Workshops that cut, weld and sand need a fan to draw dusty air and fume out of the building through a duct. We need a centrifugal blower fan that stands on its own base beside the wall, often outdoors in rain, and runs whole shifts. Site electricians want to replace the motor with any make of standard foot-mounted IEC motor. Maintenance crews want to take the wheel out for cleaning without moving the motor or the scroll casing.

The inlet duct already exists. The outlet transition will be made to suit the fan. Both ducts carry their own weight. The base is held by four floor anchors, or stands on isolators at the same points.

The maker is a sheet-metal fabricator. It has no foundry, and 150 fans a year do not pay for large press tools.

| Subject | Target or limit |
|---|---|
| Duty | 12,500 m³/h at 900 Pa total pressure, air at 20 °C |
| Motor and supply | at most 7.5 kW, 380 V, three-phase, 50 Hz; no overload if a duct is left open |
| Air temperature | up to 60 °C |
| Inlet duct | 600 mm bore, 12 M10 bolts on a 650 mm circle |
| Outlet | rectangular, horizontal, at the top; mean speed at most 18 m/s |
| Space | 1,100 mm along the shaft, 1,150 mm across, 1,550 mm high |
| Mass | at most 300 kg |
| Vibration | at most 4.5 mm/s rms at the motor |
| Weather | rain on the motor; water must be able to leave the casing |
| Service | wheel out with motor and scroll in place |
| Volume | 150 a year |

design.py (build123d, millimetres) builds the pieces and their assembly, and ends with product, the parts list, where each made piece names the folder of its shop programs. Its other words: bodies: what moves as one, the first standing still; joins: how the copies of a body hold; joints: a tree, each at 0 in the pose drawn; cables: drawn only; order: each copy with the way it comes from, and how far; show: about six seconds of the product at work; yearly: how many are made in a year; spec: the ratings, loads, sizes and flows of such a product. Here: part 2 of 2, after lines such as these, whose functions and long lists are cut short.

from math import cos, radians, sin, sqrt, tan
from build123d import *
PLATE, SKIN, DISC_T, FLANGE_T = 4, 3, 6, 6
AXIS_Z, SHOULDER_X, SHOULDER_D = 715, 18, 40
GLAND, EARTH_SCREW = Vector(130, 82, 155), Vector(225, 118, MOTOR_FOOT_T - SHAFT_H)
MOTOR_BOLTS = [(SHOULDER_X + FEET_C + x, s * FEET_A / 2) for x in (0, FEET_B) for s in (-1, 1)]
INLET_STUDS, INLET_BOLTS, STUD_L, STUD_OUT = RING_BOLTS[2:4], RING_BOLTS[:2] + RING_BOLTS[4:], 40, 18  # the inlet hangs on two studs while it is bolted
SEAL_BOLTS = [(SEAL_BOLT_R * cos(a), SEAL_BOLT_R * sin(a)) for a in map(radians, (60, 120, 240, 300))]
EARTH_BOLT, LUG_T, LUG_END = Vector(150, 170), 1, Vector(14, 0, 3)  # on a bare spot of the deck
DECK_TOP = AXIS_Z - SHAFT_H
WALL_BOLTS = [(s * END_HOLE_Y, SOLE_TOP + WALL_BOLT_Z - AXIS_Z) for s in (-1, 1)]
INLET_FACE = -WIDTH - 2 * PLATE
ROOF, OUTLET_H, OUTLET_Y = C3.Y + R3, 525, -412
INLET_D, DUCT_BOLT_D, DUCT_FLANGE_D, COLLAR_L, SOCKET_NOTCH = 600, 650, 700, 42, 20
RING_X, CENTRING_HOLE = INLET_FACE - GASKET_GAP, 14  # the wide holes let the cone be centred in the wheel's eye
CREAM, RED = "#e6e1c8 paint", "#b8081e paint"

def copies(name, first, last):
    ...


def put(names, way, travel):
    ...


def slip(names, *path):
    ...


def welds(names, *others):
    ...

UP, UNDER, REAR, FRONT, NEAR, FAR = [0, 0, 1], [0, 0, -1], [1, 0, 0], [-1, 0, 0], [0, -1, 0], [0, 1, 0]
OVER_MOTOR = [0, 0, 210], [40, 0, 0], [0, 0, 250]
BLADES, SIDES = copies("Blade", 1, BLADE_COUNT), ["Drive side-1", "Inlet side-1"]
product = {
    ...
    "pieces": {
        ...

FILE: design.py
        "Sealing ring": {"bought": "sealing ring DIN 7603 A 21 x 26 x 1.5", "material": "aluminium 1050-H14", "finish": "aluminium"},
        "Earth terminal": {"bought": "crimp ring terminal DIN 46234 8-6", "material": "copper", "finish": "tin"},

        "Tab washer": {"bought": "tab washer with external nose DIN 432 13", "material": "steel DC01", "finish": "zinc steel"},
        "End screw": {"bought": "ISO4017 M8x25"},
        "Lock washer M8": {"bought": "conical lock washer DIN 6796 8.4 x 18 x 2", "material": "spring steel", "finish": "zinc steel"},
        "Shaft bolt": {"bought": "ISO4017 M12x35"},  # tightened to 60 N m; the tab washer's edge is then turned up
        "Hub bolt": {"bought": "ISO4017 M12x45"},
        "Lock nut": {"bought": "ISO7040 M12"},
        "Washer M12": {"bought": "ISO7089 M12"},
        "Earth bolt": {"bought": "ISO4017 M8x25", "material": "stainless steel 304", "finish": "stainless steel"},
        "Nut M8": {"bought": "ISO7040 M8"},
        "Washer M8": {"bought": "ISO7089 M8"},
        "Seal bolt": {"bought": "ISO4017 M6x16"},
        "Lock washer M6": {"bought": "conical lock washer DIN 6796 6.4 x 14 x 1.5", "material": "spring steel", "finish": "zinc steel"},
        "Inlet stud": {"bought": f"ROD M10x{STUD_L}", "finish": "zinc flake"},  # set in thread locker
        "Nameplate screw": {"bought": "TAPPING 2.9x6.5", "finish": "black zinc flake"},
        # Bought zinc plated, and painted over once they are tight
        "Casing bolt": {"bought": "ISO4017 M10x25", "finish": CREAM},
        "Lock washer M10": {"bought": "conical lock washer DIN 6796 10.5 x 23 x 2.5", "material": "spring steel", "finish": CREAM},
        "Base bolt": {"bought": "ISO4017 M10x30", "finish": CREAM},
        "Motor bolt": {"bought": "ISO4017 M10x55", "finish": CREAM},
        "Nut M10": {"bought": "ISO7040 M10", "finish": CREAM},
        "Washer M10": {"bought": "ISO7089 M10", "finish": CREAM},
        "Sheet bolt": {"bought": "ISO4017 M8x20", "finish": CREAM},
        "Bracket screw": {"bought": "ISO7045 M4x8", "finish": CREAM},
        "Lock washer M4": {"bought": "conical lock washer DIN 6796 4.3 x 9 x 1", "material": "spring steel", "finish": CREAM},
    },
    "bodies": {
        "frame": ["Sole-1"],
        "wheel": ["Motor shaft-1", "Key-1", "Hub-1", "Back plate-1", *BLADES, "Shroud-1", "End washer-1", "Tab washer-1", "Shaft bolt-1",
                  *copies("End screw", 1, 2), *copies("Lock washer M8", 1, 2),
                  *copies("Hub bolt", 1, 6), *copies("Lock nut", 1, 6), *copies("Washer M12", 1, 12)],
    },
    # MIG welds, continuous on scroll, inlet, wheel and round the weld nuts, stitched on the ribs; the beads are not drawn
    # Every bolt and screw that passes into the scroll is set in thread sealant, which is not listed
    "joins": [
        *welds(copies("Cross channel", 1, 2), "Near rail-1", "Far rail-1"),
        *welds(copies("Gusset", 1, 4), "Near rail-1"), *welds(copies("Gusset", 5, 8), "Far rail-1"),
        *welds(copies("Foot pad", 1, 2), "Near rail-1"), *welds(copies("Foot pad", 3, 4), "Far rail-1"),
        *welds(["Rear wall-1", "Front wall-1"], "Sole-1", "Deck-1"), *welds("Rear wall-1", "Front wall-1"),
        *welds(["Near upright-1", "Far upright-1"], "Deck-1"),
        *welds(["Lower wrapper-1", "Upper wrapper-1", "Tongue-1", "Outlet flange-1"], *SIDES),
        *welds("Lower wrapper-1", "Upper wrapper-1", "Tongue-1", "Drain socket-1"), *welds("Outlet flange-1", "Upper wrapper-1", "Tongue-1"),
        *welds(["Level rib-1", "Upright rib-1", *copies("Lifting eye", 1, 2), *copies("Weld nut", 1, 12)], "Drive side-1"),
        *welds(["Level rib-2", "Upright rib-2", *copies("Weld nut", 13, 27)], "Inlet side-1"),
        *welds(copies("Closed weld nut", 1, 6), "Cover disc-1"),
        *welds("Inlet ring-1", "Inlet cone-1", "Inlet collar-1"), *welds("Inlet flange-1", "Inlet collar-1"),
        *welds(BLADES, "Back plate-1", "Shroud-1"),
        ["Gasket-1", "Drive side-1", "glue"], ["Gasket-2", "Inlet side-1", "glue"],
    ],
    "joints": [{"name": "spin", "type": "hinge", "on": "frame", "moves": "wheel", "at": [SHOULDER_X, 0, AXIS_Z], "axis": REAR}],
    "cables": [
        # Three phases, earth and the thermal protector's pair, from the installer's isolator, fuses, contactor and overload relay
        {"d": 14, "finish": "black rubber", "through": [
            ["frame", GLAND + (SHOULDER_X, 0, AXIS_Z), FAR], ["frame", [148, 165, 780], UNDER], ["frame", [135, 232, 640], UNDER],
            ["frame", [35, 240, 400], UNDER], ["frame", [25, 262, 90], UNDER], ["frame", [0, 315, 7], [-1, 2, 0]]]},
        # The frame's own earth wire, 4 mm2, to the motor's earth screw
        {"d": 4, "finish": "green plastic", "through": [
            ["frame", EARTH_BOLT + LUG_END + (0, 0, DECK_TOP), REAR], ["frame", EARTH_SCREW + (SHOULDER_X, 5, AXIS_Z + 3), NEAR]]},
    ],
    # Each weldment is powder coated before anything is bolted to it
    "order": [
        put("Near rail-1", UP, 100), put(copies("Cross channel", 1, 2), UP, 100), put("Far rail-1", FAR, 100),
        put(copies("Gusset", 1, 4), NEAR, 100), put(copies("Gusset", 5, 8), FAR, 100), put(copies("Foot pad", 1, 4), UNDER, 20),
        {"group": "pedestal", "steps": [
            put("Sole-1", UP, 50), put("Rear wall-1", UP, 600), put("Front wall-1", UP, 600), put("Deck-1", UP, 50),
            put(["Near upright-1", "Far upright-1"], UP, 50)]},
        put("@pedestal", UP, 100),
        put(copies("Washer M10", 1, 9), UP, 20), put(copies("Base bolt", 1, 9), UP, 40),
        *[slip(copies(name, first + k, first + k + 2), [0, 0, -22], out)
          for name, first in (("Lock washer M10", 34), ("Nut M10", 1)) for k, out in ((0, [0, -80, 0]), (3, [0, 80, 0]), (6, [-80, 0, 0]))],
        {"group": "disc", "steps": [put("Cover disc-1", REAR, 50), put(copies("Closed weld nut", 1, 6), FRONT, 20)]},
        put("@disc", FRONT, 500),
        put(copies("Lock washer M10", 23, 26), REAR, 150), put(copies("Casing bolt", 23, 26), REAR, 150),
        *[slip([f"{name}-{27 + k}"], [150, 0, 0], [0, y, 0]) for name in ("Lock washer M10", "Casing bolt") for k, (y, z) in enumerate(WALL_BOLTS)],
        {"group": "scroll", "steps": [
            {"group": "drive side", "steps": [put("Drive side-1", REAR, 50), put(copies("Weld nut", 1, 12), FRONT, 20)]},
            put("Inlet side-1", FRONT, 50), put(copies("Weld nut", 13, 27), REAR, 20),
            put("Lower wrapper-1", REAR, 50), put("Upper wrapper-1", REAR, 450), put("Tongue-1", REAR, 450), put("@drive side", REAR, 50),
            put("Outlet flange-1", NEAR, 50), put("Level rib-1", REAR, 50), put("Upright rib-1", REAR, 50), put(copies("Lifting eye", 1, 2), REAR, 50),
            put("Level rib-2", FRONT, 50), put("Upright rib-2", FRONT, 50), put("Drain socket-1", UNDER, 40),
            put("Gasket-1", REAR, 50), put("Gasket-2", FRONT, 50), put(copies("Inlet stud", 1, 2), FRONT, 50)]},
        put("@scroll", FRONT, 500),
        put(copies("Lock washer M10", 1, 12), REAR, 40), put(copies("Casing bolt", 1, 12), REAR, 40),
        # The stand is tightened where the scroll hangs, first at its foot
        put("Stand-1", FRONT, 50), put(copies("Washer M10", 10, 12), UP, 20), put(copies("Base bolt", 10, 12), UP, 40),
        *[slip(names, [0, 0, -22], [-80, 0, 0]) for names in (copies("Lock washer M10", 43, 45), copies("Nut M10", 10, 12))],
        put(copies("Lock washer M10", 29, 31), FRONT, 40), put(copies("Casing bolt", 29, 31), FRONT, 40),
        put("Sealing ring-1", UNDER, 30), put("Drain plug-1", UNDER, 30),

        put("Earth bolt-1", UNDER, 40), put("Earth terminal-1", UP, 30), put("Washer M8-9", UP, 30), put("Nut M8-9", UP, 30),
        {"group": "motor", "steps": [put(["Motor-1", "Motor shaft-1"], UP, 50), put("Key-1", UP, 30)]},
        put("@motor", REAR, 500),
        put(copies("Washer M10", 13, 16), UNDER, 30), put(copies("Motor bolt", 1, 4), UNDER, 70),
        *[slip([f"{name}-{first + k}"], [0, 0, 26], [0, y / 2, 0], [0, 0, 400]) for name, first in (("Washer M10", 17), ("Nut M10", 13)) for k, (x, y) in enumerate(MOTOR_BOLTS)],
        {"group": "wheel", "steps": [  # balanced to G6.3 as a unit; its weights are not drawn
            put("Back plate-1", REAR, 50), put(BLADES, FRONT, 50), put("Shroud-1", FRONT, 100), put("Hub-1", FRONT, 300),
            put(copies("Washer M12", 1, 6), REAR, 60), put(copies("Hub bolt", 1, 6), REAR, 60),
            put(copies("Washer M12", 7, 12), FRONT, 300), put(copies("Lock nut", 1, 6), FRONT, 300)]},
        put("@wheel", FRONT, 500),  # along the guide bar, which is taken out before the end washer goes on
        put("End washer-1", FRONT, 450), put(copies("Lock washer M8", 1, 2), FRONT, 450), put(copies("End screw", 1, 2), FRONT, 450),
        put("Tab washer-1", FRONT, 450), put("Shaft bolt-1", FRONT, 450),
        slip(["Shaft seal-1"], *OVER_MOTOR), slip(["Shaft seal-2"], [0, 0, -30], [0, 80, 0], *OVER_MOTOR),
        *[slip([f"{name}-{k}"], [0, s * 50, 0], *OVER_MOTOR) for name in ("Seal pocket", "Seal retainer") for k, s in ((1, -1), (2, 1))],
        *[slip([f"{name}-{1 + k}"], [16, 0, 0], [0, 2 * y, 0], *OVER_MOTOR) for name in ("Lock washer M6", "Seal bolt") for k, (y, z) in enumerate(SEAL_BOLTS)],
        {"group": "inlet", "steps": [put("Inlet ring-1", FRONT, 50), put("Inlet cone-1", REAR, 50), put("Inlet collar-1", FRONT, 50), put("Inlet flange-1", FRONT, 50)]},
        put("@inlet", FRONT, 250), put(copies("Lock washer M10", 32, 33), FRONT, 80), put(copies("Nut M10", 17, 18), FRONT, 80),
        put(copies("Lock washer M10", 13, 22), FRONT, 80), put(copies("Casing bolt", 13, 22), FRONT, 80),
        put("Rain cover-1", REAR, 500),
        put(copies("Sheet bolt", 1, 2), NEAR, 30), put(copies("Washer M8", 1, 2), FAR, 20), put(copies("Nut M8", 1, 2), FAR, 20),
        put(copies("Sheet bolt", 3, 4), FAR, 30), put(copies("Washer M8", 3, 4), NEAR, 20), put(copies("Nut M8", 3, 4), NEAR, 20),
        slip(["Yellow plate-1"], [-180, 0, 0], [0, 0, -150], [0, -420, 0]),

        put(copies("Sheet bolt", 5, 8), REAR, 30), put(copies("Washer M8", 5, 8), FRONT, 20), put(copies("Nut M8", 5, 8), FRONT, 20),
        put("Nameplate bracket-1", REAR, 50), put(copies("Lock washer M4", 1, 4), REAR, 40), put(copies("Bracket screw", 1, 4), REAR, 40),
        put("Nameplate-1", REAR, 30), put(copies("Nameplate screw", 1, 4), REAR, 30),
    ],
    "show": [{"move": {"spin": 180}, "seconds": 1.5}, {"move": {"spin": 1800}, "seconds": 4.5, "steady": True}],
    # In use the pads are anchored or set on isolators, with no grout under the rails, and the installer's ducts on both flanges guard the wheel
    "spec": {
        "volts": 380, "watts": 7500, "ip": 55,  # the motor's three-phase rating and enclosure; the wheel takes about 5 kW
        "loads": [{"joint": "spin", "newton_metres": 49}],
        "mates": [["Inlet flange-1", f"PCD {DUCT_BOLT_D}"]],
        "flows": [{"of": "air", "bar": 0.012, "bore": 400, "in": [RING_X - COLLAR_L, 0, AXIS_Z], "out": [INLET_FACE / 2, OUTLET_Y + FLANGE_T, AXIS_Z + ROOF - OUTLET_H / 2]}],
    },
}
